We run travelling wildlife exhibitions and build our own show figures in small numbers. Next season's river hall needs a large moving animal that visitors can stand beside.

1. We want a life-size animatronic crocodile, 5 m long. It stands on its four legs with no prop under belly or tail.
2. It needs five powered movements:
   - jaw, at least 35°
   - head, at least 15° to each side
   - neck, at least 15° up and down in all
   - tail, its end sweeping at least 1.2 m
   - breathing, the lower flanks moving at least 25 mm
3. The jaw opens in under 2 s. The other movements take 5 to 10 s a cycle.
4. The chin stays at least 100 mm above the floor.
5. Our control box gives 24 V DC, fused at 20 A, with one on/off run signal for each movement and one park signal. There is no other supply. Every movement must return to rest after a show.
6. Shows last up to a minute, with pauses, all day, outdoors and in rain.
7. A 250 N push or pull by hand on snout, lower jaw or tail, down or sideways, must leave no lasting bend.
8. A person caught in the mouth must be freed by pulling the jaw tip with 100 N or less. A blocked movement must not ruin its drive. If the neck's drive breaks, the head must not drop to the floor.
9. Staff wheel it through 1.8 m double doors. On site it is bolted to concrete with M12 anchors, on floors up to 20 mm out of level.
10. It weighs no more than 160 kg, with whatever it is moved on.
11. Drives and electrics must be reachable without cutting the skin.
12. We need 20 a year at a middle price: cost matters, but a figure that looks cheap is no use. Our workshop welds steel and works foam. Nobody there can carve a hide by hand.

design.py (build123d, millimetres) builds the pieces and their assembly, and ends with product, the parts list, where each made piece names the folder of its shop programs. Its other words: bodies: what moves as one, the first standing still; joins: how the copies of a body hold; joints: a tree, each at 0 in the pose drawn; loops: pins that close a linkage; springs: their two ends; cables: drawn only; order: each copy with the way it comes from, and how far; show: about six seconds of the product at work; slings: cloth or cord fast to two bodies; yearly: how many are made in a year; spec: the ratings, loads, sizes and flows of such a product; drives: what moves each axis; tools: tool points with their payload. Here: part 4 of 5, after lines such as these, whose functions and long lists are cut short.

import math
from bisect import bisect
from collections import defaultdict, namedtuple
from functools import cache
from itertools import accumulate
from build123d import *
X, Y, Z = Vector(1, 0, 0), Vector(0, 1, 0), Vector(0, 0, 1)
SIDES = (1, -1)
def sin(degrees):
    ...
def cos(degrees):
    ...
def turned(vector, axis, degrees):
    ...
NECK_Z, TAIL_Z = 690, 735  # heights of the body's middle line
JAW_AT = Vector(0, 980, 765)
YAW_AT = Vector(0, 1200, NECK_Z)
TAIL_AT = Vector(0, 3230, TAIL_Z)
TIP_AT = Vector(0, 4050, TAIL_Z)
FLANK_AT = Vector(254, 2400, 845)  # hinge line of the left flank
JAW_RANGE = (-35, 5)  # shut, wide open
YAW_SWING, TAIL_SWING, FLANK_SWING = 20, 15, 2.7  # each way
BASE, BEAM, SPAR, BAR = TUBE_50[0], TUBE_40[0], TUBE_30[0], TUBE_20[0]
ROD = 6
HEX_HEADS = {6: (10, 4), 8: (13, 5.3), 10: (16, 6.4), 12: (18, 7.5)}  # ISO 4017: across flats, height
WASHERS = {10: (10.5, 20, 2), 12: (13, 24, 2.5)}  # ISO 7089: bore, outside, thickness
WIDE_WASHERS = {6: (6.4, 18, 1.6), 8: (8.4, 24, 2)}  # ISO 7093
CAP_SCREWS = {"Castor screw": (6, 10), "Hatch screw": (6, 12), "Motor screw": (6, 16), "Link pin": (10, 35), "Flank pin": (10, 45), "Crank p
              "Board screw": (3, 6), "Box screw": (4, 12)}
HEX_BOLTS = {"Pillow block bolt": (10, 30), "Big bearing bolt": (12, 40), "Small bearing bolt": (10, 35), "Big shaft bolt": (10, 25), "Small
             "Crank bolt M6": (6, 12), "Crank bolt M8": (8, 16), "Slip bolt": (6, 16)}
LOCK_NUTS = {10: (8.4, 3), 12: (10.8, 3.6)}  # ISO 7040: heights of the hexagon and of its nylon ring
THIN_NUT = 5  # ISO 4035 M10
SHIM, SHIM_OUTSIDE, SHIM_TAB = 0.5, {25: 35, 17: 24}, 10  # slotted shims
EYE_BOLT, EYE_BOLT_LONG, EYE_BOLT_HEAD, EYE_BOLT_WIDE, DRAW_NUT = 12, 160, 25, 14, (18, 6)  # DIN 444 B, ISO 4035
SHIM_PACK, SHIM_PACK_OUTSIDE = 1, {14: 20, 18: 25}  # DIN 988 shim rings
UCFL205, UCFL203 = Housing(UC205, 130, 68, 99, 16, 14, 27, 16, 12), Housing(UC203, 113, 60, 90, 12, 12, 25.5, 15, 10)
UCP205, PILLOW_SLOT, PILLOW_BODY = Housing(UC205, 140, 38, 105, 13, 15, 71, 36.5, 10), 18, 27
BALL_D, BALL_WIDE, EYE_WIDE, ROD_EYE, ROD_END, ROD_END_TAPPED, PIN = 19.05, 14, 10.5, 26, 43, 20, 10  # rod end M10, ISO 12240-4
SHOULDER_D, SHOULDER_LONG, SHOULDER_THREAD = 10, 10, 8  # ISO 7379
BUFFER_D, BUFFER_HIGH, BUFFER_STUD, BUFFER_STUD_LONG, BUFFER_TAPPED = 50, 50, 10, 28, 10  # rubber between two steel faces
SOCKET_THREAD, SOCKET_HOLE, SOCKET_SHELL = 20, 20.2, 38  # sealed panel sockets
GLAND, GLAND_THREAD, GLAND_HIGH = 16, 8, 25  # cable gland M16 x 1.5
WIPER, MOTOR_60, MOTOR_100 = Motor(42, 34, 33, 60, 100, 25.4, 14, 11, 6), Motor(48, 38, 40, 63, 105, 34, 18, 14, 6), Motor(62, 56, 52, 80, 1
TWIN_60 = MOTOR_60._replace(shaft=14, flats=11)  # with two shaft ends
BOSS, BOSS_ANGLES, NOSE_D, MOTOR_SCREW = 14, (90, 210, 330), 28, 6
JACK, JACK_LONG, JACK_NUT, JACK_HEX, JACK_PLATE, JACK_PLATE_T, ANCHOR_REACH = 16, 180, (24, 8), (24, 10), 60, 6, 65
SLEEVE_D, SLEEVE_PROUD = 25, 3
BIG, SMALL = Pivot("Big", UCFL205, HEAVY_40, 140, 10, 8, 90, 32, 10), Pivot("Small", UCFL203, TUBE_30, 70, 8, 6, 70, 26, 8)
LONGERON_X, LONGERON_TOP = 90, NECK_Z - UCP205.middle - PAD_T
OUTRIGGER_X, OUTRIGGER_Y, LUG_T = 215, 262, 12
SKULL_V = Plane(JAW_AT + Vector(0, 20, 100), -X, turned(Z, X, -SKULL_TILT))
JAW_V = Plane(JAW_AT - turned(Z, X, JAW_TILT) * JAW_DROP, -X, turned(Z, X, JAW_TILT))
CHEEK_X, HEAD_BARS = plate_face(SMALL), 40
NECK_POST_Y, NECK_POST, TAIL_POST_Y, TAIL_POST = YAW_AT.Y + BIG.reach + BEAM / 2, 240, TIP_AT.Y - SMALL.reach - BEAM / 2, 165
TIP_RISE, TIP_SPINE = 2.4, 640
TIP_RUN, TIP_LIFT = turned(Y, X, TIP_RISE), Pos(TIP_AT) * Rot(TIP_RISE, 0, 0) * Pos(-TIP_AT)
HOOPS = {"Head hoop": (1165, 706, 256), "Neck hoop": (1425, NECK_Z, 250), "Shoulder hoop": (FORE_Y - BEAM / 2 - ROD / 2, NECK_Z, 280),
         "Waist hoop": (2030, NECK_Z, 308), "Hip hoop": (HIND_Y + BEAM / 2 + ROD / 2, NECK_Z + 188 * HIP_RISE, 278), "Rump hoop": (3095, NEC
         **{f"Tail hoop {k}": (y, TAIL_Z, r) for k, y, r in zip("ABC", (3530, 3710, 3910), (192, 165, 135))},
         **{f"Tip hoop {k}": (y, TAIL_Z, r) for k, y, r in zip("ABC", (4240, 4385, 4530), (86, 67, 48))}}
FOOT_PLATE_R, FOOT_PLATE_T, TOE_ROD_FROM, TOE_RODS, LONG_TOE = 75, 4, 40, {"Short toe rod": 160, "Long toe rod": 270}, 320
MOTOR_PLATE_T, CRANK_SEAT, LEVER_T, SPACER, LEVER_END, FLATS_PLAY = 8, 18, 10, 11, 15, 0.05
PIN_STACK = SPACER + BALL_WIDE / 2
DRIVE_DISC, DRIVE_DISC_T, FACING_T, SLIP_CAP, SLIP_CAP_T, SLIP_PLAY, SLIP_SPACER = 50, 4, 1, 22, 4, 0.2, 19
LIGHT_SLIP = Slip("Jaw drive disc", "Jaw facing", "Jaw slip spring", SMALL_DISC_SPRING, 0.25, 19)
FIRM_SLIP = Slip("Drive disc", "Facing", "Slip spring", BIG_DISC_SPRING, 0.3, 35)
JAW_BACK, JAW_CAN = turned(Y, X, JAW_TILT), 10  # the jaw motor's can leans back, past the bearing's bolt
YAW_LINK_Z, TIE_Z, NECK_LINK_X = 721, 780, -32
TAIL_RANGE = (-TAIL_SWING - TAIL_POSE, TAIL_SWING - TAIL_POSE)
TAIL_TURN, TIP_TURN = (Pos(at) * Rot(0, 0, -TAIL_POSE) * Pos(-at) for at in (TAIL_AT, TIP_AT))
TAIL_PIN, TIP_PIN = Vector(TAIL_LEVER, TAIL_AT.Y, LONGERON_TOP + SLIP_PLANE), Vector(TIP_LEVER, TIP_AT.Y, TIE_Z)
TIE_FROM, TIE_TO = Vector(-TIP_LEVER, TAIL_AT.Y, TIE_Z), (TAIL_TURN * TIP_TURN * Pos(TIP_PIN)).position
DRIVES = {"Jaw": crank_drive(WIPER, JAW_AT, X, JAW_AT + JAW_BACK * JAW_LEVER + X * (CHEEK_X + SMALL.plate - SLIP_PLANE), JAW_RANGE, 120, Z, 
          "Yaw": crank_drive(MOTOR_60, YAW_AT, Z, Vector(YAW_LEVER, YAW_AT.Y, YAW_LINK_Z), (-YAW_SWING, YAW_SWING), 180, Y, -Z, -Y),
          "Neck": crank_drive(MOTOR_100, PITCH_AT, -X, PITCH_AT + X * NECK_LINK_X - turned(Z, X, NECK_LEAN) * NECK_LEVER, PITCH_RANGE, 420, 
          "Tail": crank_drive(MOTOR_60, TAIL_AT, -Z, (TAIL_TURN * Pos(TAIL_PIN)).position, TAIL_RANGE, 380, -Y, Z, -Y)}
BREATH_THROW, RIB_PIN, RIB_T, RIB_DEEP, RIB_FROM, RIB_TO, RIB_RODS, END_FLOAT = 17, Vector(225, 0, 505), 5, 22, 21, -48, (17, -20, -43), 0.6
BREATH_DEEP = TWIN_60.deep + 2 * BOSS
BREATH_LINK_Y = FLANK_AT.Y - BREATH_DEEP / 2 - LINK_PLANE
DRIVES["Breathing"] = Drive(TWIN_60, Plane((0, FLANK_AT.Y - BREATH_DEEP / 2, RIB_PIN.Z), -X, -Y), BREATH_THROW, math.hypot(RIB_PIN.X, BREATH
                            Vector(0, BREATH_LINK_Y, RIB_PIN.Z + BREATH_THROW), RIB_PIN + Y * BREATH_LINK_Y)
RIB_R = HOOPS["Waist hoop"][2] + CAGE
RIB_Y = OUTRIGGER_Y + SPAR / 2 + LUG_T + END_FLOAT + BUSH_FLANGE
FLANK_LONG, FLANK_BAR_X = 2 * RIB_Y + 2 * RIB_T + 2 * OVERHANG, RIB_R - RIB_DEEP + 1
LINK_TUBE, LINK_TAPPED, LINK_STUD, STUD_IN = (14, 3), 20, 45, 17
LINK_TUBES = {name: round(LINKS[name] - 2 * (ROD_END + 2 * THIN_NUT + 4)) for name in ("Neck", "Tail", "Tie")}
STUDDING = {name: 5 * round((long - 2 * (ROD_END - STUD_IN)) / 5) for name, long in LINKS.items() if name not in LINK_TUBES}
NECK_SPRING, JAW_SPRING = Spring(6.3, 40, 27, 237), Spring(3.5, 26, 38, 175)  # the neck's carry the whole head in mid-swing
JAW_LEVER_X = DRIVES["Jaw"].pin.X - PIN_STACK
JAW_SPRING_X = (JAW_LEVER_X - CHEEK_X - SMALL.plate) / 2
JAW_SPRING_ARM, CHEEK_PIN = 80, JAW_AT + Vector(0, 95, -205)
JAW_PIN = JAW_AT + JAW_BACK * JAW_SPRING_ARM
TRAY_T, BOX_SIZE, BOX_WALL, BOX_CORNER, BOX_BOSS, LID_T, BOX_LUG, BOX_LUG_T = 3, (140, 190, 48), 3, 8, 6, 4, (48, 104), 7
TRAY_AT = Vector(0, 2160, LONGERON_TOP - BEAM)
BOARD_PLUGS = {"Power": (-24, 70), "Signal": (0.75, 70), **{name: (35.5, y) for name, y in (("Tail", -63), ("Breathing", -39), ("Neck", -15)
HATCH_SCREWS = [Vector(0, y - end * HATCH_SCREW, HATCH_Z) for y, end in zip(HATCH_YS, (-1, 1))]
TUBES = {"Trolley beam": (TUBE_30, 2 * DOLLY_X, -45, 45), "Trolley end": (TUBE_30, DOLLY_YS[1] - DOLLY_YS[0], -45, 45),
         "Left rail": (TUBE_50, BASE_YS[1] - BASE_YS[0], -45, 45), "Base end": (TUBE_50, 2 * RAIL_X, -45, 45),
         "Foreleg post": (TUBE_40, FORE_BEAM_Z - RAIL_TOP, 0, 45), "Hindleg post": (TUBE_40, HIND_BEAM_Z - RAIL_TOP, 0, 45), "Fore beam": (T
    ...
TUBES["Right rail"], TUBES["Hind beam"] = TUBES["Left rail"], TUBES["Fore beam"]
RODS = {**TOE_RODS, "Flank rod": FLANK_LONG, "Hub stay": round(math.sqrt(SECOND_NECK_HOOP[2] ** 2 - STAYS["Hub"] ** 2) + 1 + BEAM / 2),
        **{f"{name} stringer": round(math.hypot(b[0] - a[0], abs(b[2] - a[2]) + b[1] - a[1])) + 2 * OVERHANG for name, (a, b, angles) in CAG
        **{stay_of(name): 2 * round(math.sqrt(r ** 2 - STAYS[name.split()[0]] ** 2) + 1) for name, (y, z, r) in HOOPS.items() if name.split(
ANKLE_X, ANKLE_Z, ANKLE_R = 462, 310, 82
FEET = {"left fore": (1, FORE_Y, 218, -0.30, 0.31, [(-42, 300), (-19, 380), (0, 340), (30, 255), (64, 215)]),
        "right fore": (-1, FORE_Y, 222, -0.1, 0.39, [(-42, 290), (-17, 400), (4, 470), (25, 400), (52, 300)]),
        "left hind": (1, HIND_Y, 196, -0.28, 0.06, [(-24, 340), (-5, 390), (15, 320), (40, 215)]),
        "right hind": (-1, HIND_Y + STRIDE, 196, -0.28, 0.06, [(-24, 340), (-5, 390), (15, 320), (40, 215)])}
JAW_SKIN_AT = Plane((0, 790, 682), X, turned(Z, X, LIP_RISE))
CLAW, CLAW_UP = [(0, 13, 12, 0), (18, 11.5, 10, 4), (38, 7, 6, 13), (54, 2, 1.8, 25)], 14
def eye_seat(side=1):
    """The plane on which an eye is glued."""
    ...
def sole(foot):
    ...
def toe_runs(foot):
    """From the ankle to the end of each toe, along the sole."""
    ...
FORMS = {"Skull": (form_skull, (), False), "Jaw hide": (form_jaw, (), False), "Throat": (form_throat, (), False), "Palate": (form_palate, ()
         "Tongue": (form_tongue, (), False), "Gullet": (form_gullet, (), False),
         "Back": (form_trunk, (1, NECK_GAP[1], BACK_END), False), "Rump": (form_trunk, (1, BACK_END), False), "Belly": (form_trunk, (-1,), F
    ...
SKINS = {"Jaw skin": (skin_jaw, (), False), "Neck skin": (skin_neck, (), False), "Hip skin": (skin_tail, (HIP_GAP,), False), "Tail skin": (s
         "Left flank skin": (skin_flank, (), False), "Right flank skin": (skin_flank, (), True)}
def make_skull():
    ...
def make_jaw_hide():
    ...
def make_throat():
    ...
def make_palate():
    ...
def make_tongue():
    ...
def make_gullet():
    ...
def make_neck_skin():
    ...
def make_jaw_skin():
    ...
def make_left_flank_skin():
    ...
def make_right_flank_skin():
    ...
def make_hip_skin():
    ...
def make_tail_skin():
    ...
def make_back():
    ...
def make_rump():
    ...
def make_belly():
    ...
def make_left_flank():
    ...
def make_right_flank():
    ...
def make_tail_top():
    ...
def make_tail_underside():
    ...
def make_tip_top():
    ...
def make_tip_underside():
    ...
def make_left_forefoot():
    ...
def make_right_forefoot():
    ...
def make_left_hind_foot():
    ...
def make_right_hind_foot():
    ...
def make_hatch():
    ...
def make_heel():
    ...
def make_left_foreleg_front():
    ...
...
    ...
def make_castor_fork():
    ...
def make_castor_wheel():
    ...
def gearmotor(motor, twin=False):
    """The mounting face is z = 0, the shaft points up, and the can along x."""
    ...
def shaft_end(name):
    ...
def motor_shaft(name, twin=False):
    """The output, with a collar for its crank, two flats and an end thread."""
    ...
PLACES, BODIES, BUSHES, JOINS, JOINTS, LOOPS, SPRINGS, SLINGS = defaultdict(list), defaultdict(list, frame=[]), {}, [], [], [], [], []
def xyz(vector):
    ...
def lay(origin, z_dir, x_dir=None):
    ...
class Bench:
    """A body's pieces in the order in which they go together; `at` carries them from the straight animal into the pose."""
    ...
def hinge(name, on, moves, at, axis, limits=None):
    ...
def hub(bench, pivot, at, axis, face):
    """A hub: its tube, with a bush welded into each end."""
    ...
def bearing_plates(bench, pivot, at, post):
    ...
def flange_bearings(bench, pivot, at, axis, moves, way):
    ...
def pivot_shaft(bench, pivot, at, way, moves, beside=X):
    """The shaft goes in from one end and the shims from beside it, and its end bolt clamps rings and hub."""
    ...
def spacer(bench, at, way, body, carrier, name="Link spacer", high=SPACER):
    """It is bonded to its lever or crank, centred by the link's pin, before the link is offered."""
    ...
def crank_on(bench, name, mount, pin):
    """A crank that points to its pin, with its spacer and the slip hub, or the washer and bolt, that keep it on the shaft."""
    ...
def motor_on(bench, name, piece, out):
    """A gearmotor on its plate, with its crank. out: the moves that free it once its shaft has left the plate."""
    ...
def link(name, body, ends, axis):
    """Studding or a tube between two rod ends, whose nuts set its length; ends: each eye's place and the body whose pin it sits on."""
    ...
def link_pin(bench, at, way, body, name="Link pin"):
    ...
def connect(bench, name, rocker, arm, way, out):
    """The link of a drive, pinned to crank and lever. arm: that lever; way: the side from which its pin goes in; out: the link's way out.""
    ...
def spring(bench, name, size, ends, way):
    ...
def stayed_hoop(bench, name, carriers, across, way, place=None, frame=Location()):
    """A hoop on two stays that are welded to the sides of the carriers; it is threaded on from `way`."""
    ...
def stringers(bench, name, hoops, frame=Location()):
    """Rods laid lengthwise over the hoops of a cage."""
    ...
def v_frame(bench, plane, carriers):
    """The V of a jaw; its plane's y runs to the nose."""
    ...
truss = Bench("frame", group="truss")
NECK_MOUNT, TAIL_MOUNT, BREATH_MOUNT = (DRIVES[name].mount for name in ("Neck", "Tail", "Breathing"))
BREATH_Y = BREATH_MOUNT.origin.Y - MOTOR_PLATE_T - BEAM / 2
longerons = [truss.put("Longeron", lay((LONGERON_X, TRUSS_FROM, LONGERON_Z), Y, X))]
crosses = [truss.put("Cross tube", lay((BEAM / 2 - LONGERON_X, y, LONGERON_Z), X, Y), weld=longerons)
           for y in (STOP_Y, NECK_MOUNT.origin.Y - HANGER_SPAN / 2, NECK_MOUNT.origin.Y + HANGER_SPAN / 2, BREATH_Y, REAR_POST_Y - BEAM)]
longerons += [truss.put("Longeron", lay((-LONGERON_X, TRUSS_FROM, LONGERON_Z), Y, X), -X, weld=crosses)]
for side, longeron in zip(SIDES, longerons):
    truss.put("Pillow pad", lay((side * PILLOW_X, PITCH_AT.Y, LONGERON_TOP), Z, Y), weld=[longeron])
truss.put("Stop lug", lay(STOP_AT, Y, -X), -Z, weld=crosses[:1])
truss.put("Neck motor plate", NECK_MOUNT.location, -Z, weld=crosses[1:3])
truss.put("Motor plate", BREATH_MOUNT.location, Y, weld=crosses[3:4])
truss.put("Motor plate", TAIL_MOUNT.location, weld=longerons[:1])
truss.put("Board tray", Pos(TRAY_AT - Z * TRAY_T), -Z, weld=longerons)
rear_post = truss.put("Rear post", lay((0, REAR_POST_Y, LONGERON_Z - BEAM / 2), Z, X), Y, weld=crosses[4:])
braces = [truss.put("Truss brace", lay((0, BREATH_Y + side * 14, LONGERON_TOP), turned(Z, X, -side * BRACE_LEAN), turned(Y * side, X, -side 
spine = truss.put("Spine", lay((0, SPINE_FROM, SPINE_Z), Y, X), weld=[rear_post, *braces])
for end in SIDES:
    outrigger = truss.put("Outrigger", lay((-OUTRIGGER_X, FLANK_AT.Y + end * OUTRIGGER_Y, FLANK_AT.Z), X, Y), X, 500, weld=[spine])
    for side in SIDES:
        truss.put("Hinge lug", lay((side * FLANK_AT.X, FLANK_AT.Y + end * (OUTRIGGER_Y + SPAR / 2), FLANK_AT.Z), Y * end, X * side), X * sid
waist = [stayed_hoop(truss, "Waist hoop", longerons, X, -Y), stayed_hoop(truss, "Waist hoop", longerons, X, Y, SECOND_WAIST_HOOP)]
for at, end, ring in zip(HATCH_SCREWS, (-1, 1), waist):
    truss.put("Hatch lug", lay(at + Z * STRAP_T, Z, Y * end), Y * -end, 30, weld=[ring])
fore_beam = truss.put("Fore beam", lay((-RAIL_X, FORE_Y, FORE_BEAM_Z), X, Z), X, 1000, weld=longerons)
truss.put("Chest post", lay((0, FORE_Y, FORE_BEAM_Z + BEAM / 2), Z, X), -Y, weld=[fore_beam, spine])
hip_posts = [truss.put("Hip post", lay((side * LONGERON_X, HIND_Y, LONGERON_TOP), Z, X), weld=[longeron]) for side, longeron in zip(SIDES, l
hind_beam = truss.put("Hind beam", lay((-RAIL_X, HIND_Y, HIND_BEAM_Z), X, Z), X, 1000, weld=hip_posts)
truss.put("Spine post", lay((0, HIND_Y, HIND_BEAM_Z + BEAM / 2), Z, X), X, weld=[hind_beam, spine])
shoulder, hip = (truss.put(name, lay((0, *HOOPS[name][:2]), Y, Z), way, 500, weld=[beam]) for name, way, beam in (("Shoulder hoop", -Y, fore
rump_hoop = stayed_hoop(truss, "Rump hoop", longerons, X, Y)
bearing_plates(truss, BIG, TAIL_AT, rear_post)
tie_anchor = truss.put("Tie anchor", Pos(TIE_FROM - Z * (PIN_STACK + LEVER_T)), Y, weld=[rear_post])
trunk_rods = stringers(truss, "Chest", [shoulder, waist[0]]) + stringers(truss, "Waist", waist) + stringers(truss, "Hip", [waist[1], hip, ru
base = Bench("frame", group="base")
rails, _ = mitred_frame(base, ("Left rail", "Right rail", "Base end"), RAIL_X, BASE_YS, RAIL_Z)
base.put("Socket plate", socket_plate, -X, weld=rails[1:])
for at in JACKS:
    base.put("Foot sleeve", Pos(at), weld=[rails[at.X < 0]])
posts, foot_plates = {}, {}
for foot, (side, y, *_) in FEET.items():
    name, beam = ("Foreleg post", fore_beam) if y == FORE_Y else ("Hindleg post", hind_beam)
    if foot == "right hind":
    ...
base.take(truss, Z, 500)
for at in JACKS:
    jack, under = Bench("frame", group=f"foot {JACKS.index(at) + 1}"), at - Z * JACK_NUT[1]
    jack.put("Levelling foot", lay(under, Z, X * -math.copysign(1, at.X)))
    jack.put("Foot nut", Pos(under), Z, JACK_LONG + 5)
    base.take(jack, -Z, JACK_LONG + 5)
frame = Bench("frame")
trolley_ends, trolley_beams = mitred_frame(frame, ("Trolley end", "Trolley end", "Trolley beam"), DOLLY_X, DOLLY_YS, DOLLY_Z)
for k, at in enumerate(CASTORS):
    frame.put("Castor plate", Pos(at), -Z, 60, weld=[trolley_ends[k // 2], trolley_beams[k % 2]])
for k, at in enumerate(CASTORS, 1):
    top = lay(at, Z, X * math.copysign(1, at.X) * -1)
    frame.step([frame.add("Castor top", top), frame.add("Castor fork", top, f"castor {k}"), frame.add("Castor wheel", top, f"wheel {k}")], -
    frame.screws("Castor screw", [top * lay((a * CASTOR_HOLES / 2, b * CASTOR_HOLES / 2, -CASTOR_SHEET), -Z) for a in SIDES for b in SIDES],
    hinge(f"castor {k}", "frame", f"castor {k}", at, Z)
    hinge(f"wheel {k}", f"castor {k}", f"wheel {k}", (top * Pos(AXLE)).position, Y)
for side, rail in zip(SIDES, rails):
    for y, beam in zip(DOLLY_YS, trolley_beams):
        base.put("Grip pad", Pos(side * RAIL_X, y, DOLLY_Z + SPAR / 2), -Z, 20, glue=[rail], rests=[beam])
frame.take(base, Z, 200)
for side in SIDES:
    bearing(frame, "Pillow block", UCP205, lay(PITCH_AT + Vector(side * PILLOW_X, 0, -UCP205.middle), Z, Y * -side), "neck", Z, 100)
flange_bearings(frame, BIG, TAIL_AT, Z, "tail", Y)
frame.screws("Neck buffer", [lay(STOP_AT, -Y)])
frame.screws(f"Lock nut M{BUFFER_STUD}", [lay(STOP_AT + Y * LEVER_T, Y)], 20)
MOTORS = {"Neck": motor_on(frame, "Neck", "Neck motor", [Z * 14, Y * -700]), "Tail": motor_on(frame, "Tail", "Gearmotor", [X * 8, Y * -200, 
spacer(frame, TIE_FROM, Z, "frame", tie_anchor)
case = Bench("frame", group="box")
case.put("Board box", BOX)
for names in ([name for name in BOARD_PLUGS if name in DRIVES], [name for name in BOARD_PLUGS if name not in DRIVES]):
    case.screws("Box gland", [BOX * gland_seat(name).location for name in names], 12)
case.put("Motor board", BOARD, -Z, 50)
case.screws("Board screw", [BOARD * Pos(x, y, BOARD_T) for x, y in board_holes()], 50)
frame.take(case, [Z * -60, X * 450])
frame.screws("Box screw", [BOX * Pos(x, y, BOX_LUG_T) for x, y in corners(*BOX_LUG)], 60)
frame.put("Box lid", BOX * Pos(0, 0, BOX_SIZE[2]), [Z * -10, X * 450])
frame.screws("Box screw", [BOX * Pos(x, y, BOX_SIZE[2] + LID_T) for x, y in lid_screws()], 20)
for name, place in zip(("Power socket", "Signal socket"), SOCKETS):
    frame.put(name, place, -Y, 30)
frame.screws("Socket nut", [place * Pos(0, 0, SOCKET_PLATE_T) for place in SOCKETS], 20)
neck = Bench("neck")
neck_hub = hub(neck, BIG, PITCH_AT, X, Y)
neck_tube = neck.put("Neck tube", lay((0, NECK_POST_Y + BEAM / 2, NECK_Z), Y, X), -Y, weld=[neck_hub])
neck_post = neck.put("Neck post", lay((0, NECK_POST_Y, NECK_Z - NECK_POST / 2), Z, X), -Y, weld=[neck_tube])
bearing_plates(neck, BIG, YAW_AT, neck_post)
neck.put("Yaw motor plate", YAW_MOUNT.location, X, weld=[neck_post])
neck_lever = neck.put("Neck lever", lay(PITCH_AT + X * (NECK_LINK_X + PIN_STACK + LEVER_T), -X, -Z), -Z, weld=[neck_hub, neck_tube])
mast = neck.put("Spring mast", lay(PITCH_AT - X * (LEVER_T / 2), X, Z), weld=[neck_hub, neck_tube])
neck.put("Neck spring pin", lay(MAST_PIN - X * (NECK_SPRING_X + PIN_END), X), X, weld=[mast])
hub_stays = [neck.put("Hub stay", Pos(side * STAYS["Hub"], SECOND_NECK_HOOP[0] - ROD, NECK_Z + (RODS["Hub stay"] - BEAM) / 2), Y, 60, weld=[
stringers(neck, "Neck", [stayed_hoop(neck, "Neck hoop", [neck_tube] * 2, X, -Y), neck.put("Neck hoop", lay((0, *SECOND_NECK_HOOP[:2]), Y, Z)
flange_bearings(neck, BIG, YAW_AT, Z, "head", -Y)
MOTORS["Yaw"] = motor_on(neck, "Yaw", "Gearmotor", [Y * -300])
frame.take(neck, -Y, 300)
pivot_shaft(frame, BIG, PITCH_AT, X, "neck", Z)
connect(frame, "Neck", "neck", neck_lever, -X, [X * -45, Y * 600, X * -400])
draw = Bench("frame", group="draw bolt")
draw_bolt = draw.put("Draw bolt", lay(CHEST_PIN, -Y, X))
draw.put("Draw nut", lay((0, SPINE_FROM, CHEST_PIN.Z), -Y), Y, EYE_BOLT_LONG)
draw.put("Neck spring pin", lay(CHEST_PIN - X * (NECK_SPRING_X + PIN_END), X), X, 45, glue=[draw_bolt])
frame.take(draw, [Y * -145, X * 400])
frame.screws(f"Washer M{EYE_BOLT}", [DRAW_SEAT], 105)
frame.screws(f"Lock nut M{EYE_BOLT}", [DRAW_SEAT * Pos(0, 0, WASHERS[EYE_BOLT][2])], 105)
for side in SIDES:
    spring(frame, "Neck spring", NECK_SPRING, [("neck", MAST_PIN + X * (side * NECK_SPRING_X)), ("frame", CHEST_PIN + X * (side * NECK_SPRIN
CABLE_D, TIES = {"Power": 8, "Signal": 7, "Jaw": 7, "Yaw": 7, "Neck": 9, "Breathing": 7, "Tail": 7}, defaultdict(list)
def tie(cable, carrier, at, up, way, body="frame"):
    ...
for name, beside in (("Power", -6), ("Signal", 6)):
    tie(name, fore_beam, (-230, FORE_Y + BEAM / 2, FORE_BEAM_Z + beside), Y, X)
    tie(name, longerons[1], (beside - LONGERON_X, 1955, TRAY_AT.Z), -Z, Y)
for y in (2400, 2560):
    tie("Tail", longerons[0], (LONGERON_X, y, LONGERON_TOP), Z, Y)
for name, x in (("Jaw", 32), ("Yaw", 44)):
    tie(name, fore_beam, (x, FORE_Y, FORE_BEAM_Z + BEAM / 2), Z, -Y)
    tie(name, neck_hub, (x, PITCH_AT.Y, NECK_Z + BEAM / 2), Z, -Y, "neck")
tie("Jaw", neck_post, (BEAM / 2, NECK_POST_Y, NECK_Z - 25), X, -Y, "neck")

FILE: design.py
tie("Neck", longerons[0], (LONGERON_X + 8, 1960, TRAY_AT.Z), -Z, -Y)
tie("Breathing", crosses[3], (48, BREATH_Y, LONGERON_TOP), Z, Y)

# lower jaw, with its link
jaw = Bench("jaw")
JAW_DRIVE = DRIVES["Jaw"]
jaw_hub = hub(jaw, SMALL, JAW_AT, X, JAW_BACK)
jaw_sides = v_frame(jaw, JAW_V, [jaw.put("Jaw drop", lay(JAW_AT - JAW_V.z_dir * (SPAR / 2), -JAW_V.z_dir, X), -JAW_V.z_dir, weld=[jaw_hub])])
jaw_lever = jaw.put("Jaw lever", lay(JAW_AT + X * JAW_LEVER_X, -X, JAW_BACK), JAW_BACK, weld=[jaw_hub])
jaw.put("Jaw spring pin", lay(JAW_PIN + X * JAW_LEVER_X, -X), -X, 30, weld=[jaw_lever])
spacer(jaw, JAW_DRIVE.pin, X, "jaw", jaw_lever)
jaw.take(link("Jaw", "jaw link", [(JAW_DRIVE.crank_pin, "jaw crank"), (JAW_DRIVE.pin, "jaw")], X), X, 40)
link_pin(jaw, JAW_DRIVE.pin, X, "jaw")

# head
head = Bench("head")
head_hub = hub(head, BIG, YAW_AT, Z, X)
yaw_lever = head.put("Yaw lever", Pos(0, YAW_AT.Y, YAW_LINK_Z - PIN_STACK - LEVER_T), X, weld=[head_hub])
head_bars = [head.put("Head bar", lay(YAW_AT + Vector(-CHEEK_X, -BEAM / 2 - SPAR / 2, side * HEAD_BARS), X, Y), -Y, weld=[head_hub]) for side in SIDES]
cheeks = [head.put(name, lay(JAW_AT + X * x, X, Y), X * x, weld=head_bars) for name, x in (("Left cheek", CHEEK_X), ("Right cheek", -CHEEK_X - SMALL.plate))]
head.put("Jaw spring pin", lay(CHEEK_PIN - X * (CHEEK_X + SMALL.plate), X), X, 30, weld=cheeks[1:])
skull_sides = v_frame(head, SKULL_V, cheeks)
head_hoop = stayed_hoop(head, "Head hoop", cheeks, X, Y)
flange_bearings(head, SMALL, JAW_AT, X, "jaw", -Y)
MOTORS["Jaw"] = motor_on(head, "Jaw", "Jaw motor", [X * 200])
head.take(jaw, -Z, 400)
pivot_shaft(head, SMALL, JAW_AT, -X, "jaw", Z)
link_pin(head, JAW_DRIVE.crank_pin, -X, "jaw crank", "Crank pin")
spring(head, "Jaw spring", JAW_SPRING, [("jaw", JAW_PIN + X * JAW_SPRING_X), ("head", CHEEK_PIN + X * JAW_SPRING_X)], Y)
frame.take(head, -Y, 300)
pivot_shaft(frame, BIG, YAW_AT, Z, "head")
hinge("head yaw", "neck", "head", YAW_AT, Z, (-YAW_SWING, YAW_SWING))
hinge("jaw", "head", "jaw", JAW_AT, X, JAW_RANGE)
connect(frame, "Yaw", "head", yaw_lever, Z, [X * 400])
tie("Jaw", cheeks[0], (CHEEK_X + SMALL.plate, 1130, NECK_Z), X, -JAW_DRIVE.mount.x_dir, "head")

# tail and tip
tail, tip = Bench("tail", TAIL_TURN), Bench("tip", TAIL_TURN * TIP_TURN)
tail_hub = hub(tail, BIG, TAIL_AT, Z, X)
tail_lever = tail.put("Tail lever", Pos(0, TAIL_AT.Y, TAIL_PIN.Z + PIN_STACK), X, weld=[tail_hub])
tail_spine = tail.put("Tail spine", lay(TAIL_AT + Y * (BEAM / 2), Y, X), Y, weld=[tail_hub])
bearing_plates(tail, SMALL, TIP_AT, tail.put("Tail post", lay((0, TAIL_POST_Y, TAIL_Z - TAIL_POST / 2), Z, X), Y, weld=[tail_spine]))
tail_rods = stringers(tail, "Tail", [stayed_hoop(tail, f"Tail hoop {k}", [tail_spine] * 2, Z, Y) for k in "ABC"])
flange_bearings(tail, SMALL, TIP_AT, Z, "tip", Y)
tip_hub = hub(tip, SMALL, TIP_AT, Z, X)
tip_lever = tip.put("Tip lever", Pos(0, TIP_AT.Y, TIE_Z - PIN_STACK - LEVER_T), X, weld=[tip_hub])
tip_spine = tip.put("Tip spine", lay(TIP_AT + Y * (SPAR / 2) + Z * (SPAR / 2 * TIP_RUN.Z / TIP_RUN.Y), TIP_RUN, turned(Z, X, TIP_RISE)), Y, weld=[tip_hub])
tip_rods = stringers(tip, "Tip", [stayed_hoop(tip, f"Tip hoop {k}", [tip_spine] * 2, Z, Y, frame=TIP_LIFT) for k in "ABC"], TIP_LIFT)
tail.take(tip, Y, 150)
pivot_shaft(tail, SMALL, TIP_AT, Z, "tip")
TIP_PIN_ON_TAIL = (TIP_TURN * Pos(TIP_PIN)).position
spacer(tail, TIP_PIN_ON_TAIL, Z, "tip", tip_lever)
tail.take(link("Tie", "tie rod", [(TIE_FROM, "frame"), (TIE_TO, "tip")], Z), [Z * 4, (TIE_FROM - TIP_PIN) * 1.1])
link_pin(tail, TIP_PIN_ON_TAIL, Z, "tip")
frame.take(tail, Y, 200)
pivot_shaft(frame, BIG, TAIL_AT, Z, "tail")
hinge("tail yaw", "frame", "tail", TAIL_AT, -Z, TAIL_RANGE)
hinge("tail tip", "tail", "tip", tail.point(TIP_AT), -Z, TAIL_RANGE)
connect(frame, "Tail", "tail", tail_lever, -Z, [X * 30, Y * -540, X * 400])
link_pin(frame, TIE_FROM, Z, "frame")

# the flanks: the right one is the left one turned half round
HALF_TURN = Pos(0, FLANK_AT.Y) * Rot(0, 0, 180) * Pos(0, -FLANK_AT.Y)
RIGHT_CRANK_PIN = Vector(0, 2 * FLANK_AT.Y - BREATH_LINK_Y, RIB_PIN.Z - BREATH_THROW)
MOTORS["Breathing"] = motor_on(frame, "Breathing", "Breathing motor", [X * -450])
crank_on(frame, "Breathing", Plane(HALF_TURN * BREATH_MOUNT.location), RIGHT_CRANK_PIN)
flanks = {}
for body, turn, crank_pin in (("left flank", Location(), DRIVES["Breathing"].crank_pin), ("right flank", HALF_TURN, RIGHT_CRANK_PIN)):
    panel = Bench(body, turn)
    bar = panel.put("Flank bar", lay((FLANK_BAR_X - BAR / 2, FLANK_AT.Y - FLANK_LONG / 2, NECK_Z), Y, X))
    ribs = [panel.put("Flank rib", lay((0, y, NECK_Z), -Y, X), X, 50, weld=[bar])
            for y in (FLANK_AT.Y - RIB_Y, BREATH_LINK_Y + PIN_STACK + RIB_T, FLANK_AT.Y + RIB_Y + RIB_T)]
    for angle in RIB_RODS:
        out = Vector(cos(angle), 0, sin(angle))
        panel.put("Flank rod", lay(Vector(0, FLANK_AT.Y, NECK_Z) + out * (RIB_R - ROD / 2), Y), out, 30, weld=ribs)
    for end, rib in ((-1, ribs[0]), (1, ribs[2])):
        panel.put("Hinge bush", lay(FLANK_AT + Y * (end * RIB_Y), Y * -end), Y * -end, 20, press=[rib])
    pin, way = panel.point(DRIVES["Breathing"].pin), panel.way(-Y)
    spacer(panel, DRIVES["Breathing"].pin, -Y, body, ribs[1], "Flank spacer")
    frame.take(link("Breathing", f"{body} link", [(crank_pin, "breathing crank"), (pin, body)], way), panel.way(X), 400)
    link_pin(frame, crank_pin, way, "breathing crank")
    frame.take(panel, panel.way(X), 200)
    for end in SIDES:
        frame.screws("Hinge screw", [turn * lay(FLANK_AT + Y * (end * (OUTRIGGER_Y + SPAR / 2 + LUG_T)), Y * end)], 30)
    hinge(body, "frame", body, panel.point(FLANK_AT), panel.way(-Y), (-FLANK_SWING, FLANK_SWING))
    link_pin(frame, pin, way, body, "Flank pin")
    frame.screws("Lock nut M10", [lay(pin - way * (PIN_STACK + RIB_T), -way)], 25, body)
    flanks[body] = panel, ribs

# The foam goes on first, and the skins over it. The belly's hatch opens the trunk. Each sleeve has a zip along its underside, and its lower half lies on glued
# hook-and-loop tape, so it peels back to reach the motors, springs and grease nipples of head, neck and tail; tape and zips are not drawn
HERE = Location()
jaw_hide = frame.put("Jaw hide", HERE, -Z, 450, "jaw", glue=jaw_sides)
tongue = frame.put("Tongue", HERE, [Vector(0, -8, 20), Vector(0, -900, -100)], body="jaw", glue=[jaw_hide])
frame.put("Gullet", HERE, -Y, 300, "jaw", glue=[tongue])
skull = frame.put("Skull", HERE, Z, 400, "head", glue=skull_sides)
frame.put("Palate", HERE, [Z * -20, Y * -900], body="head", glue=[skull])
throat = frame.put("Throat", HERE, -Z, 400, "head", glue=[skull, head_hoop])
for side in SIDES:
    frame.put("Eye", eye_seat(side).location, eye_seat(side).z_dir, 30, "head", glue=[skull])
back = frame.put("Back", HERE, Z, 400, glue=trunk_rods[8:10])
rump = frame.put("Rump", HERE, Z, 400, glue=[back, hind_beam, *trunk_rods[8:10]])
belly = frame.put("Belly", HERE, [Z * -165, Y * 2000], glue=[back, rump, fore_beam, *trunk_rods[10:12]])
hatch = Bench("frame", group="hatch")
hatch.put("Hatch strap", Pos(sum(HATCH_SCREWS, Vector()) / 2), glue=[hatch.put("Hatch", HERE)])
frame.take(hatch, [Z * -60, X * -900])
frame.screws("Wide washer M6", [lay(at, -Z) for at in HATCH_SCREWS], 60)
frame.screws("Hatch screw", [lay(at - Z * WIDE_WASHERS[6][2], -Z) for at in HATCH_SCREWS], 60)
halves = {}
for bench, name, rods in ((tail, "Tail", tail_rods), (tip, "Tip", tip_rods)):
    top = frame.put(f"{name} top", bench.at, Z, 300, bench.body, glue=[rods[0], rods[-1]])
    halves[bench.body] = top, frame.put(f"{name} underside", bench.at, -Z, 300, bench.body, glue=[top, rods[len(rods) // 2]])


def skin_on(name, bodies, foams, at=HERE, way=None):
    """A skin, which is fast to the foam of two bodies. A sleeve has no way in: it is opened, laid round its joint and zipped."""
    copy = frame.put(name, at, way or Y, 400, bodies[0], glue=foams)
    SLINGS.append([copy, *bodies])
    if not way:
        frame.steps[-1] = {"put": [copy], "in_place": "opened"}


skin_on("Jaw skin", ("head", "jaw"), [throat, jaw_hide], JAW_SKIN_AT.location, -Z)
skin_on("Neck skin", ("frame", "head"), [back, belly, skull, throat])
skin_on("Hip skin", ("frame", "tail"), [rump, belly, *halves["tail"]])
skin_on("Tail skin", ("tail", "tip"), [*halves["tail"], *halves["tip"]], tail.at)
for body, (panel, ribs) in flanks.items():
    pad = frame.put(body.capitalize(), HERE, panel.way(X), 250, body, glue=ribs)
    skin_on(f"{body.capitalize()} skin", ("frame", body), [back, rump, belly, pad], way=panel.way(X))
for foot, (side, y, *_) in FEET.items():
    hand, end = foot.split()
    toes = frame.put(f"{hand.capitalize()} {'forefoot' if end == 'fore' else 'hind foot'}", HERE, [Z * 20, Y * -120], glue=[foot_plates[foot]])
    frame.put("Heel", Pos(side * ANKLE_X, y, 0), Y, 120, glue=[toes, rails[side < 0]])
    front = frame.put(f"{hand.capitalize()} {end}leg front", HERE, -Y, 220, glue=[posts[foot], toes])
    frame.put(f"{hand.capitalize()} {end}leg rear", HERE, Y, 220, glue=[posts[foot], front])
    for run in toe_runs(foot):
        ahead = Vector(run.X, run.Y).normalized()
        frame.put("Claw", lay(sole(foot).origin + run + Z * CLAW_UP, Z, ahead.cross(Z)), ahead, 30, glue=[toes])


def copies(name, piece):
    return [place * piece for place in PLACES[name]]


if __name__ == "__main__":
    assembly = Compound(children=[
        *copies("Back", make_back()),  # Back
        *copies("Longeron", make_longeron()),  # Longeron
        *copies("Cross tube", make_cross_tube()),  # Cross tube
        *copies("Pillow pad", make_pillow_pad()),  # Pillow pad
        *copies("Stop lug", make_stop_lug()),  # Stop lug
        *copies("Neck motor plate", make_neck_motor_plate()),  # Neck motor plate
        *copies("Motor plate", make_motor_plate()),  # Motor plate
        *copies("Board tray", make_board_tray()),  # Board tray
        *copies("Rear post", make_rear_post()),  # Rear post
        *copies("Truss brace", make_truss_brace()),  # Truss brace
        *copies("Spine", make_spine()),  # Spine
        *copies("Outrigger", make_outrigger()),  # Outrigger
        *copies("Hinge lug", make_hinge_lug()),  # Hinge lug
        *copies("Waist stay", make_waist_stay()),  # Waist stay
        *copies("Waist hoop", make_waist_hoop()),  # Waist hoop
        *copies("Hatch lug", make_hatch_lug()),  # Hatch lug
        *copies("Fore beam", make_fore_beam()),  # Fore beam
        *copies("Chest post", make_chest_post()),  # Chest post
        *copies("Draw bolt", make_draw_bolt()),  # Draw bolt
        *copies("Draw nut", nut(EYE_BOLT, *DRAW_NUT)),  # Draw nut
        *copies("Neck spring pin", make_neck_spring_pin()),  # Neck spring pin
        *copies("Hip post", make_hip_post()),  # Hip post
        *copies("Hind beam", make_hind_beam()),  # Hind beam
        *copies("Spine post", make_spine_post()),  # Spine post
        *copies("Shoulder hoop", make_shoulder_hoop()),  # Shoulder hoop
        *copies("Hip hoop", make_hip_hoop()),  # Hip hoop
        *copies("Rump stay", make_rump_stay()),  # Rump stay
        *copies("Rump hoop", make_rump_hoop()),  # Rump hoop
        *copies("Big bearing plate", make_big_bearing_plate()),  # Big bearing plate
        *copies("Tie anchor", make_tie_anchor()),  # Tie anchor
        *copies("Chest stringer", make_chest_stringer()),  # Chest stringer
        *copies("Waist stringer", make_waist_stringer()),  # Waist stringer
        *copies("Hip stringer", make_hip_stringer()),  # Hip stringer
        *copies("Trolley end", make_trolley_end()),  # Trolley end
        *copies("Trolley beam", make_trolley_beam()),  # Trolley beam
        *copies("Castor plate", make_castor_plate()),  # Castor plate
        *copies("Left rail", make_left_rail()),  # Left rail
        *copies("Base end", make_base_end()),  # Base end
        *copies("Right rail", make_right_rail()),  # Right rail
        *copies("Socket plate", make_socket_plate()),  # Socket plate
        *copies("Foot sleeve", make_foot_sleeve()),  # Foot sleeve
        *copies("Levelling foot", make_levelling_foot()),  # Levelling foot
        *copies("Grip pad", make_grip_pad()),  # Grip pad
        *copies("Foot nut", nut(JACK, *JACK_NUT)),  # Foot nut
        *copies("Foreleg post", make_foreleg_post()),  # Foreleg post

        *copies("Foot plate", make_foot_plate()),  # Foot plate
        *copies("Short toe rod", make_short_toe_rod()),  # Short toe rod
        *copies("Long toe rod", make_long_toe_rod()),  # Long toe rod
        *copies("Hindleg post", make_hindleg_post()),  # Hindleg post
        *copies("Shank post", make_shank_post()),  # Shank post
        *copies("Thigh tube", make_thigh_tube()),  # Thigh tube
        *copies("Hip stub", make_hip_stub()),  # Hip stub
        *copies("Castor top", make_castor_top()),  # Castor top
        *copies("Castor fork", make_castor_fork()),  # Castor fork
        *copies("Castor wheel", make_castor_wheel()),  # Castor wheel
        *copies("Castor screw", cap_screw(*CAP_SCREWS["Castor screw"])),  # Castor screw
        *copies("Pillow block housing", make_pillow_housing()),  # Pillow block housing
        *copies("Pillow block outer ring", outer_ring(UCP205)),  # Pillow block outer ring
        *copies("Pillow block inner ring", inner_ring(UCP205)),  # Pillow block inner ring
        *copies("Washer M10", washer(*WASHERS[10])),  # Washer M10
        *copies("Pillow block bolt", hex_bolt(*HEX_BOLTS["Pillow block bolt"])),  # Pillow block bolt
        *copies("Big bearing housing", flange_housing(UCFL205)),  # Big bearing housing
        *copies("Big bearing outer ring", outer_ring(UCFL205)),  # Big bearing outer ring
        *copies("Big bearing inner ring", inner_ring(UCFL205)),  # Big bearing inner ring
        *copies("Washer M12", washer(*WASHERS[12])),  # Washer M12
        *copies("Big bearing bolt", hex_bolt(*HEX_BOLTS["Big bearing bolt"])),  # Big bearing bolt
        *copies("Lock nut M12", nut(12, HEX_HEADS[12][0], *LOCK_NUTS[12])),  # Lock nut M12
        *copies("Neck buffer", make_neck_buffer()),  # Neck buffer
        *copies("Neck motor case", gearmotor(MOTOR_100)),  # Neck motor case
        *copies("Neck motor output", motor_shaft("Neck")),  # Neck motor output
        *copies("Motor screw", cap_screw(*CAP_SCREWS["Motor screw"])),  # Motor screw
        *copies("Neck crank", make_neck_crank()),  # Neck crank
        *copies("Wide washer M8", washer(*WIDE_WASHERS[8])),  # Wide washer M8
        *copies("Crank bolt M8", hex_bolt(*HEX_BOLTS["Crank bolt M8"])),  # Crank bolt M8
        *copies("Gearmotor case", gearmotor(MOTOR_60)),  # Gearmotor case
        *copies("Gearmotor output", motor_shaft("Tail")),  # Gearmotor output
        *copies("Tail crank", make_tail_crank()),  # Tail crank
        *copies("Drive disc", make_drive_disc()),  # Drive disc
        *copies("Jaw drive disc", make_jaw_drive_disc()),  # Jaw drive disc
        *copies("Facing", facing(MOTOR_60)),  # Facing
        *copies("Jaw facing", facing(WIPER)),  # Jaw facing
        *copies("Shim pack 18", shim_pack(MOTOR_60)),  # Shim pack 18
        *copies("Shim pack 14", shim_pack(WIPER)),  # Shim pack 14
        *copies("Slip spring", disc_spring(FIRM_SLIP)),  # Slip spring
        *copies("Jaw slip spring", disc_spring(LIGHT_SLIP)),  # Jaw slip spring
        *copies("Slip cap", make_slip_cap()),  # Slip cap
        *copies("Slip bolt", hex_bolt(*HEX_BOLTS["Slip bolt"])),  # Slip bolt
        *copies("Crank spacer", make_crank_spacer()),  # Crank spacer
        *copies("Crank pin", cap_screw(*CAP_SCREWS["Crank pin"])),  # Crank pin
        *copies("Wide washer M6", washer(*WIDE_WASHERS[6])),  # Wide washer M6
        *copies("Crank bolt M6", hex_bolt(*HEX_BOLTS["Crank bolt M6"])),  # Crank bolt M6
        *copies("Board box", make_board_box()),  # Board box
        *copies("Box lid", make_box_lid()),  # Box lid
        *copies("Box screw", cap_screw(*CAP_SCREWS["Box screw"])),  # Box screw
        *copies("Box gland", make_box_gland()),  # Box gland
        *copies("Motor board", make_motor_board()),  # Motor board
        *copies("Board screw", cap_screw(*CAP_SCREWS["Board screw"])),  # Board screw
        *copies("Power socket", make_power_socket()),  # Power socket
        *copies("Signal socket", make_signal_socket()),  # Signal socket
        *copies("Socket nut", make_socket_nut()),  # Socket nut
        *copies("Big hub", make_big_hub()),  # Big hub
        *copies("Big hub bush", make_big_hub_bush()),  # Big hub bush
        *copies("Shim 25", slotted_shim(25)),  # Shim 25
        *copies("Neck tube", make_neck_tube()),  # Neck tube
        *copies("Neck post", make_neck_post()),  # Neck post
        *copies("Yaw motor plate", make_yaw_motor_plate()),  # Yaw motor plate
        *copies("Neck lever", make_neck_lever()),  # Neck lever
        *copies("Spring mast", make_spring_mast()),  # Spring mast
        *copies("Neck stay", make_neck_stay()),  # Neck stay
        *copies("Hub stay", make_hub_stay()),  # Hub stay
        *copies("Neck hoop", make_neck_hoop()),  # Neck hoop
        *copies("Neck stringer", make_neck_stringer()),  # Neck stringer
        *copies("Yaw crank", make_yaw_crank()),  # Yaw crank
        *copies("Big shaft", make_big_shaft()),  # Big shaft
        *copies("Big end cap", make_big_end_cap()),  # Big end cap
        *copies("Big shaft bolt", hex_bolt(*HEX_BOLTS["Big shaft bolt"])),  # Big shaft bolt
        *copies("Link spacer", make_link_spacer()),  # Link spacer
        *copies("Neck link tube", make_neck_link_tube()),  # Neck link tube
        *copies("Link stud", shank(PIN, LINK_STUD)),  # Link stud
        *copies("Link nut", nut(PIN, HEX_HEADS[PIN][0], THIN_NUT)),  # Link nut
        *copies("Rod end", make_rod_end()),  # Rod end
        *copies("Rod end ball", make_rod_end_ball()),  # Rod end ball
        *copies("Link pin", cap_screw(*CAP_SCREWS["Link pin"])),  # Link pin
        *copies("Neck spring", make_neck_spring()),  # Neck spring
        *copies("Cable tie 8", cable_tie(8)),  # Cable tie 8
        *copies("Cable tie 7", cable_tie(7)),  # Cable tie 7
        *copies("Cable tie 9", cable_tie(9)),  # Cable tie 9
        *copies("Small hub", make_small_hub()),  # Small hub
        *copies("Small hub bush", make_small_hub_bush()),  # Small hub bush
        *copies("Shim 17", slotted_shim(17)),  # Shim 17
        *copies("Jaw drop", make_jaw_drop()),  # Jaw drop
        *copies("V root", make_v_root()),  # V root
        *copies("V side", make_v_side()),  # V side
        *copies("V rear brace", make_v_rear_brace()),  # V rear brace
        *copies("V front brace", make_v_front_brace()),  # V front brace
        *copies("V nose", make_v_nose()),  # V nose
        *copies("Jaw lever", make_jaw_lever()),  # Jaw lever
        *copies("Jaw spring pin", make_jaw_spring_pin()),  # Jaw spring pin
        *copies("Jaw studding", studding("Jaw")),  # Jaw studding
        *copies("Yaw lever", make_yaw_lever()),  # Yaw lever
        *copies("Head bar", make_head_bar()),  # Head bar
        *copies("Left cheek", make_left_cheek()),  # Left cheek
        *copies("Right cheek", make_right_cheek()),  # Right cheek
        *copies("Head stay", make_head_stay()),  # Head stay
        *copies("Head hoop", make_head_hoop()),  # Head hoop
        *copies("Small bearing housing", flange_housing(UCFL203)),  # Small bearing housing
        *copies("Small bearing outer ring", outer_ring(UCFL203)),  # Small bearing outer ring
        *copies("Small bearing inner ring", inner_ring(UCFL203)),  # Small bearing inner ring
        *copies("Small bearing bolt", hex_bolt(*HEX_BOLTS["Small bearing bolt"])),  # Small bearing bolt
        *copies("Lock nut M10", nut(10, HEX_HEADS[10][0], *LOCK_NUTS[10])),  # Lock nut M10
        *copies("Jaw motor case", gearmotor(WIPER)),  # Jaw motor case
        *copies("Jaw motor output", motor_shaft("Jaw")),  # Jaw motor output
        *copies("Jaw crank", make_jaw_crank()),  # Jaw crank
        *copies("Small shaft", make_small_shaft()),  # Small shaft
        *copies("Small end cap", make_small_end_cap()),  # Small end cap
        *copies("Small shaft bolt", hex_bolt(*HEX_BOLTS["Small shaft bolt"])),  # Small shaft bolt
        *copies("Jaw spring", make_jaw_spring()),  # Jaw spring
        *copies("Yaw studding", studding("Yaw")),  # Yaw studding
        *copies("Tail lever", make_tail_lever()),  # Tail lever
        *copies("Tail spine", make_tail_spine()),  # Tail spine
        *copies("Tail post", make_tail_post()),  # Tail post
        *copies("Small bearing plate", make_small_bearing_plate()),  # Small bearing plate
        *copies("Tail stay A", make_tail_stay_a()),  # Tail stay A
        *copies("Tail hoop A", make_tail_hoop_a()),  # Tail hoop A
        *copies("Tail stay B", make_tail_stay_b()),  # Tail stay B
        *copies("Tail hoop B", make_tail_hoop_b()),  # Tail hoop B
        *copies("Tail stay C", make_tail_stay_c()),  # Tail stay C
        *copies("Tail hoop C", make_tail_hoop_c()),  # Tail hoop C
        *copies("Tail stringer", make_tail_stringer()),  # Tail stringer
        *copies("Tip lever", make_tip_lever()),  # Tip lever
        *copies("Tip spine", make_tip_spine()),  # Tip spine
        *copies("Tip stay A", make_tip_stay_a()),  # Tip stay A
        *copies("Tip hoop A", make_tip_hoop_a()),  # Tip hoop A
        *copies("Tip stay B", make_tip_stay_b()),  # Tip stay B
        *copies("Tip hoop B", make_tip_hoop_b()),  # Tip hoop B
        *copies("Tip stay C", make_tip_stay_c()),  # Tip stay C
        *copies("Tip hoop C", make_tip_hoop_c()),  # Tip hoop C
        *copies("Tip stringer", make_tip_stringer()),  # Tip stringer
        *copies("Tie link tube", make_tie_link_tube()),  # Tie link tube
        *copies("Tail link tube", make_tail_link_tube()),  # Tail link tube
        *copies("Breathing motor case", gearmotor(TWIN_60, True)),  # Breathing motor case
        *copies("Breathing motor output", motor_shaft("Breathing", True)),  # Breathing motor output
        *copies("Breathing crank", make_breathing_crank()),  # Breathing crank
        *copies("Flank bar", make_flank_bar()),  # Flank bar
        *copies("Flank rib", make_flank_rib()),  # Flank rib
        *copies("Flank rod", make_flank_rod()),  # Flank rod
        *copies("Hinge bush", make_hinge_bush()),  # Hinge bush
        *copies("Flank spacer", make_flank_spacer()),  # Flank spacer
        *copies("Breathing studding", studding("Breathing")),  # Breathing studding
        *copies("Hinge screw", make_hinge_screw()),  # Hinge screw
        *copies("Flank pin", cap_screw(*CAP_SCREWS["Flank pin"])),  # Flank pin
        *copies("Jaw hide", make_jaw_hide()),  # Jaw hide
        *copies("Tongue", make_tongue()),  # Tongue
        *copies("Gullet", make_gullet()),  # Gullet
        *copies("Palate", make_palate()),  # Palate
        *copies("Throat", make_throat()),  # Throat
        *copies("Eye", make_eye()),  # Eye
        *copies("Rump", make_rump()),  # Rump
        *copies("Belly", make_belly()),  # Belly
        *copies("Hatch", make_hatch()),  # Hatch
        *copies("Hatch strap", make_hatch_strap()),  # Hatch strap
        *copies("Hatch screw", cap_screw(*CAP_SCREWS["Hatch screw"])),  # Hatch screw
        *copies("Left flank", make_left_flank()),  # Left flank
        *copies("Right flank", make_right_flank()),  # Right flank
        *copies("Tail top", make_tail_top()),  # Tail top
        *copies("Tail underside", make_tail_underside()),  # Tail underside
        *copies("Tip top", make_tip_top()),  # Tip top
        *copies("Tip underside", make_tip_underside()),  # Tip underside
        *copies("Jaw skin", make_jaw_skin()),  # Jaw skin
        *copies("Left flank skin", make_left_flank_skin()),  # Left flank skin
        *copies("Right flank skin", make_right_flank_skin()),  # Right flank skin
        *copies("Neck skin", make_neck_skin()),  # Neck skin
        *copies("Hip skin", make_hip_skin()),  # Hip skin
        *copies("Tail skin", make_tail_skin()),  # Tail skin
        *copies("Left forefoot", make_left_forefoot()),  # Left forefoot
        *copies("Heel", make_heel()),  # Heel
        *copies("Left foreleg front", make_left_foreleg_front()),  # Left foreleg front
        *copies("Left foreleg rear", make_left_foreleg_rear()),  # Left foreleg rear
        *copies("Claw", make_claw()),  # Claw
        *copies("Right forefoot", make_right_forefoot()),  # Right forefoot
        *copies("Right foreleg front", make_right_foreleg_front()),  # Right foreleg front
        *copies("Right foreleg rear", make_right_foreleg_rear()),  # Right foreleg rear
        *copies("Left hind foot", make_left_hind_foot()),  # Left hind foot
        *copies("Left hindleg front", make_left_hindleg_front()),  # Left hindleg front
        *copies("Left hindleg rear", make_left_hindleg_rear()),  # Left hindleg rear
        *copies("Right hind foot", make_right_hind_foot()),  # Right hind foot
        *copies("Right hindleg front", make_right_hindleg_front()),  # Right hindleg front
        *copies("Right hindleg rear", make_right_hindleg_rear()),  # Right hindleg rear
        *copies("Skull", make_skull()),  # Skull
    ])


# ---------------------------------------------------------------- product
def made(name, material, finish, **more):
    return {name: {"folder": name.lower().replace(" ", "_"), "material": material, "finish": finish, **more}}


def bought(what, material, finish, grams, **more):
    return {"bought": what, "material": material, "finish": finish, "grams": grams, **more}


def thread(male, d, start, end, pitch=None):
    return {"male": male, "d": d, "pitch": pitch or {3: 0.5, 4: 0.7, 6: 1, 8: 1.25, 10: 1.5, 12: 1.75, 16: 2}[d], "from": xyz(start), "to": xyz(end)}


def housed(name, what, grams):
    parts = (("housing", "cast iron", "green paint"), ("outer ring", "bearing steel 100Cr6", "bright steel"), ("inner ring", "bearing steel 100Cr6", "bright steel"))
    return {f"{name} {part}": bought(what, material, finish, mass) for (part, material, finish), mass in zip(parts, grams)}


def geared(name, axis, what, grams, twin=False):
    motor = DRIVES[axis].motor
    end, deep = shaft_end(axis), 2 * motor.thread + 1.5
    ends = [(end, end - deep), *([(-BREATH_DEEP - end, deep - BREATH_DEEP - end)] if twin else [])]
    return {f"{name} case": bought(what, "die-cast aluminium and steel", "black paint", grams[0], threads=[thread(False, MOTOR_SCREW, (x, y, 0), (x, y, 1 - BOSS)) for x, y in bosses(motor)]),
            f"{name} output": bought(what, "steel", "bright steel", grams[1], threads=[thread(False, motor.thread, Z * a, Z * b) for a, b in ends])}


# The alloy steel of cranks and spacers is bought quenched and tempered, and is not welded.
STEEL, MILD, ALLOY, DARK, PRIMED = "structural steel S355", "mild steel S235", "alloy steel 42CrMo4", "#2c3032 paint", "#8d9296 paint"
PAINTED_DARK = ("Trolley beam", "Trolley end", "Castor plate", "Foot plate", *TOE_RODS)
WELDED = [*TUBES, *HOOPS, *RODS, "Castor plate", "Foot plate", "Pillow pad", "Big bearing plate", "Small bearing plate", "Left cheek", "Right cheek", "Motor plate",
          "Yaw motor plate", "Neck motor plate", "Jaw lever", "Yaw lever", "Tail lever", "Tip lever", "Neck lever", "Spring mast", "Foot sleeve", "Stop lug", "Tie anchor",
          "Hinge lug", "Flank rib", "Board tray", "Socket plate", "Hatch lug", "Jaw drop", "Big hub bush", "Small hub bush", "Neck spring pin", "Jaw spring pin"]
PIECES = {}
for name in WELDED:
    PIECES |= made(name, MILD if name in HOOPS | RODS else STEEL, DARK if name in PAINTED_DARK else PRIMED)
PIECES["Hind beam"]["folder"] = PIECES["Fore beam"]["folder"]
PIECES["Foot sleeve"]["threads"] = [thread(False, JACK, Z * 0, Z * (BASE + 2 * SLEEVE_PROUD))]
for name in (*(f"{drive} crank" for drive in DRIVES), "Link spacer", "Crank spacer"):
    PIECES |= made(name, ALLOY, "zinc steel")
for name in (*(f"{link} link tube" for link in LINK_TUBES), "Flank spacer", "Hatch strap", "Big end cap", "Small end cap", "Drive disc", "Slip cap"):
    PIECES |= made(name, STEEL, "zinc steel")
for name in ("Big shaft", "Small shaft"):
    PIECES |= made(name, "steel C45", "blackened steel")
for name in ("Neck spring", "Jaw spring"):
    PIECES |= made(name, "stainless steel 304", "stainless steel")
PIECES |= made("Motor board", "FR4", "green")
for name in FORMS | SKINS:  # both are brushed with coloured silicone, which also seals the laps
    PIECES |= made(name, "fabric" if name in SKINS else "foam", "#c2622a plastic" if name in ("Palate", "Tongue", "Gullet") else "#2e2c26 plastic")
PIECES |= made("Claw", "resin", "#23211d plastic")
PIECES |= made("Jaw drive disc", STEEL, "zinc steel")
PIECES["Eye"] = bought("glass reptile eye, cabochon 40", "glass", "#6f6a34 plastic", 22)
CASTOR, ROD_END_M10 = "heavy-duty braked castor, wheel 50 x 20 in nylon, plate 60 x 60 x 2.5, 100 kg", "female rod end M10, right-hand, bore 10, 14 kN"
POWER_SOCKET, SIGNAL_SOCKET = (f"keyed panel socket M20 x 1 with back shell and cable grip, IP68, {pins}" for pins in ("4 pins, 250 V, 10 A a pin", "8 pins, 250 V, 5 A a pin"))
PIECES |= {
    **housed("Pillow block", "pillow block UCP205, shaft 25, 36.5 high, bolts 105 apart", (610, 105, 86)),
    **housed("Big bearing", "oval flanged bearing unit UCFL205, shaft 25, bolts 99 apart", (430, 105, 86)),
    **housed("Small bearing", "oval flanged bearing unit UCFL203, shaft 17, bolts 90 apart", (295, 102, 83)),
    **geared("Jaw motor", "Jaw", "wiper worm gear motor 24 V 2.5 A, 55:1, 20 rpm, 12 N m, IP65, with a potential-free parking contact", (1130, 70)),
    **geared("Gearmotor", "Tail", "worm gear motor 24 V 60 W, 8 rpm, 30 N m, shaft 18, IP65, with a potential-free parking contact", (2120, 150)),
    **geared("Breathing motor", "Breathing", "worm gear motor 24 V 60 W, 8 rpm, 30 N m, two shafts, IP65, with a potential-free parking contact", (2140, 160), True),
    **geared("Neck motor", "Neck", "two-stage worm gear motor 24 V 100 W, 250:1, 7 rpm, 60 N m, IP65, with a potential-free parking contact", (4350, 150)),
    "Castor top": bought(CASTOR, "zinc steel", "zinc steel", 100), "Castor fork": bought(CASTOR, "zinc steel", "zinc steel", 120), "Castor wheel": bought(CASTOR, "nylon", "black plastic", 26),
    "Rod end": bought(ROD_END_M10, "zinc steel", "zinc steel", 55, threads=[thread(False, PIN, Z * -ROD_END, Z * (ROD_END_TAPPED - ROD_END))]),
    "Rod end ball": bought(ROD_END_M10, "bearing steel", "chrome", 17),
    "Hinge screw": bought("shoulder screw 10 x 10, M8, ISO 7379, 12.9", "alloy steel 12.9", "blackened steel", 20, threads=[thread(True, SHOULDER_THREAD, Z * -2.8, Z * -13)]),
    "Hinge bush": bought("flanged sintered bush 10 x 16 x 8, flange 22 x 3", "sintered bronze SINT-A50, oil-soaked", "bronze", 10),
    "Neck buffer": bought("rubber buffer mount 50 x 50 M10, stud 28 mm and tapped hole", "rubber", "black rubber", 197,
                          threads=[thread(True, BUFFER_STUD, Z * 0, Z * -BUFFER_STUD_LONG), thread(False, BUFFER_STUD, Z * BUFFER_HIGH, Z * (BUFFER_HIGH - BUFFER_TAPPED))]),
    "Levelling foot": bought("bolt-down levelling foot M16 x 180, base 60 with a lug for an M12 anchor, 800 kg", "zinc steel", "zinc steel", 480, threads=[thread(True, JACK, Z * 0, Z * JACK_LONG)]),
    "Grip pad": bought("self-adhesive anti-slip pad 40 x 40 x 2", "rubber EPDM", "black rubber", 4),
    "Foot nut": {"bought": f"ISO4035 M{JACK}"}, "Draw nut": {"bought": f"ISO4035 M{EYE_BOLT}"},
    "Draw bolt": bought("eye bolt DIN 444 B M12 x 160, threaded to the eye, 8.8", "zinc steel", "zinc steel", 150, threads=[thread(True, EYE_BOLT, Z * -EYE_BOLT_WIDE, Z * -EYE_BOLT_LONG)]),
    **{slip.facing: bought(f"clutch facing {DRIVE_DISC} x {motor.shaft + SLIP_PLAY} x {FACING_T}, moulded friction material, dry", "phenolic laminate", "#5a4632 plastic", grams)
       for slip, motor, grams in ((LIGHT_SLIP, WIPER, 3.5), (FIRM_SLIP, MOTOR_60, 3.3))},
    **{slip.spring: bought(f"DIN 2093 disc spring, series A, {slip.size.outside} outside, bore {slip.size.bore}, {slip.size.thick} thick, {slip.size.free} high when free, drawn as it sits",
                           "spring steel 51CrV4", "blackened steel", grams) for slip, grams in ((LIGHT_SLIP, 5.4), (FIRM_SLIP, 11.4))},
    **{f"Shim pack {d}": bought(f"shim rings DIN 988 {d} x {outside}, a pack of {SHIM_PACK} from rings of 0.1, 0.15, 0.2 and 0.5", "steel", "bright steel", grams)
       for (d, outside), grams in zip(SHIM_PACK_OUTSIDE.items(), (1.3, 1.9))},
    "Board box": bought("polycarbonate enclosure 190 x 140 x 48, IP66, with lugs, board bosses and seven M16 entries", "PC V0", "light grey plastic", 220,
                        threads=[*(thread(False, 3, (x, y, BOX_WALL + BOX_BOSS), (x, y, BOX_WALL)) for x, y in board_holes()),
                                 *(thread(False, 4, (x, y, BOX_SIZE[2]), (x, y, BOX_SIZE[2] - 10)) for x, y in lid_screws()),
                                 *(thread(False, GLAND, seat.origin, seat.offset(-BOX_WALL).origin, 1.5) for seat in map(gland_seat, BOARD_PLUGS))]),
    "Box lid": bought("clear lid 190 x 140 with gasket, for an IP66 enclosure", "PC V0", "clear", 125),
    "Box gland": bought("nylon cable gland for a tapped M16 x 1.5 entry, with sealing ring, for cables of 4.5 to 10, IP68", "nylon", "black plastic", 7, threads=[thread(True, GLAND, Z * 0, Z * -GLAND_THREAD, 1.5)]),
    **{name: bought(what, "zinc alloy, nickel plated", "nickel", 42, threads=[thread(True, SOCKET_THREAD, Z * 0, Z * 13, 1)]) for name, what in (("Power socket", POWER_SOCKET), ("Signal socket", SIGNAL_SOCKET))},
    "Socket nut": bought("brass nut M20 x 1 x 2 for a panel socket", "brass, nickel plated", "nickel", 2.4, threads=[thread(False, SOCKET_THREAD, Z * 0, Z * 2, 1)]),
    **{f"Wide washer M{d}": bought(f"large or penny washer ISO7093 M{d}, {outside} x {thick}, zinc steel", "mild steel", "zinc steel", grams)
       for (d, (bore, outside, thick)), grams in zip(WIDE_WASHERS.items(), (2.8, 6.2))},
    **{f"Washer M{d}": {"bought": f"ISO7089 M{d}"} for d in WASHERS},
    **{name: {"bought": f"ISO4762 M{d}x{long}"} for name, (d, long) in CAP_SCREWS.items()},
    **{name: {"bought": f"ISO4017 M{d}x{long}"} for name, (d, long) in HEX_BOLTS.items()},
    **{f"{name} studding": {"bought": f"ROD M{PIN}x{long}"} for name, long in STUDDING.items()},
    **{f"Lock nut M{d}": {"bought": f"ISO7040 M{d}"} for d in LOCK_NUTS},
    **{f"Shim {d}": bought(f"slotted shim {d} x {outside} x {SHIM} with a tab, stainless", "stainless steel", "stainless steel", grams) for (d, outside), grams in zip(SHIM_OUTSIDE.items(), (1.9, 1.1))},
    **{f"Cable tie {d}": bought(f"nylon tie 4.8 on an adhesive pad, round a cable of {d}", "nylon", "black plastic", 1) for d in sorted(set(CABLE_D.values()))},
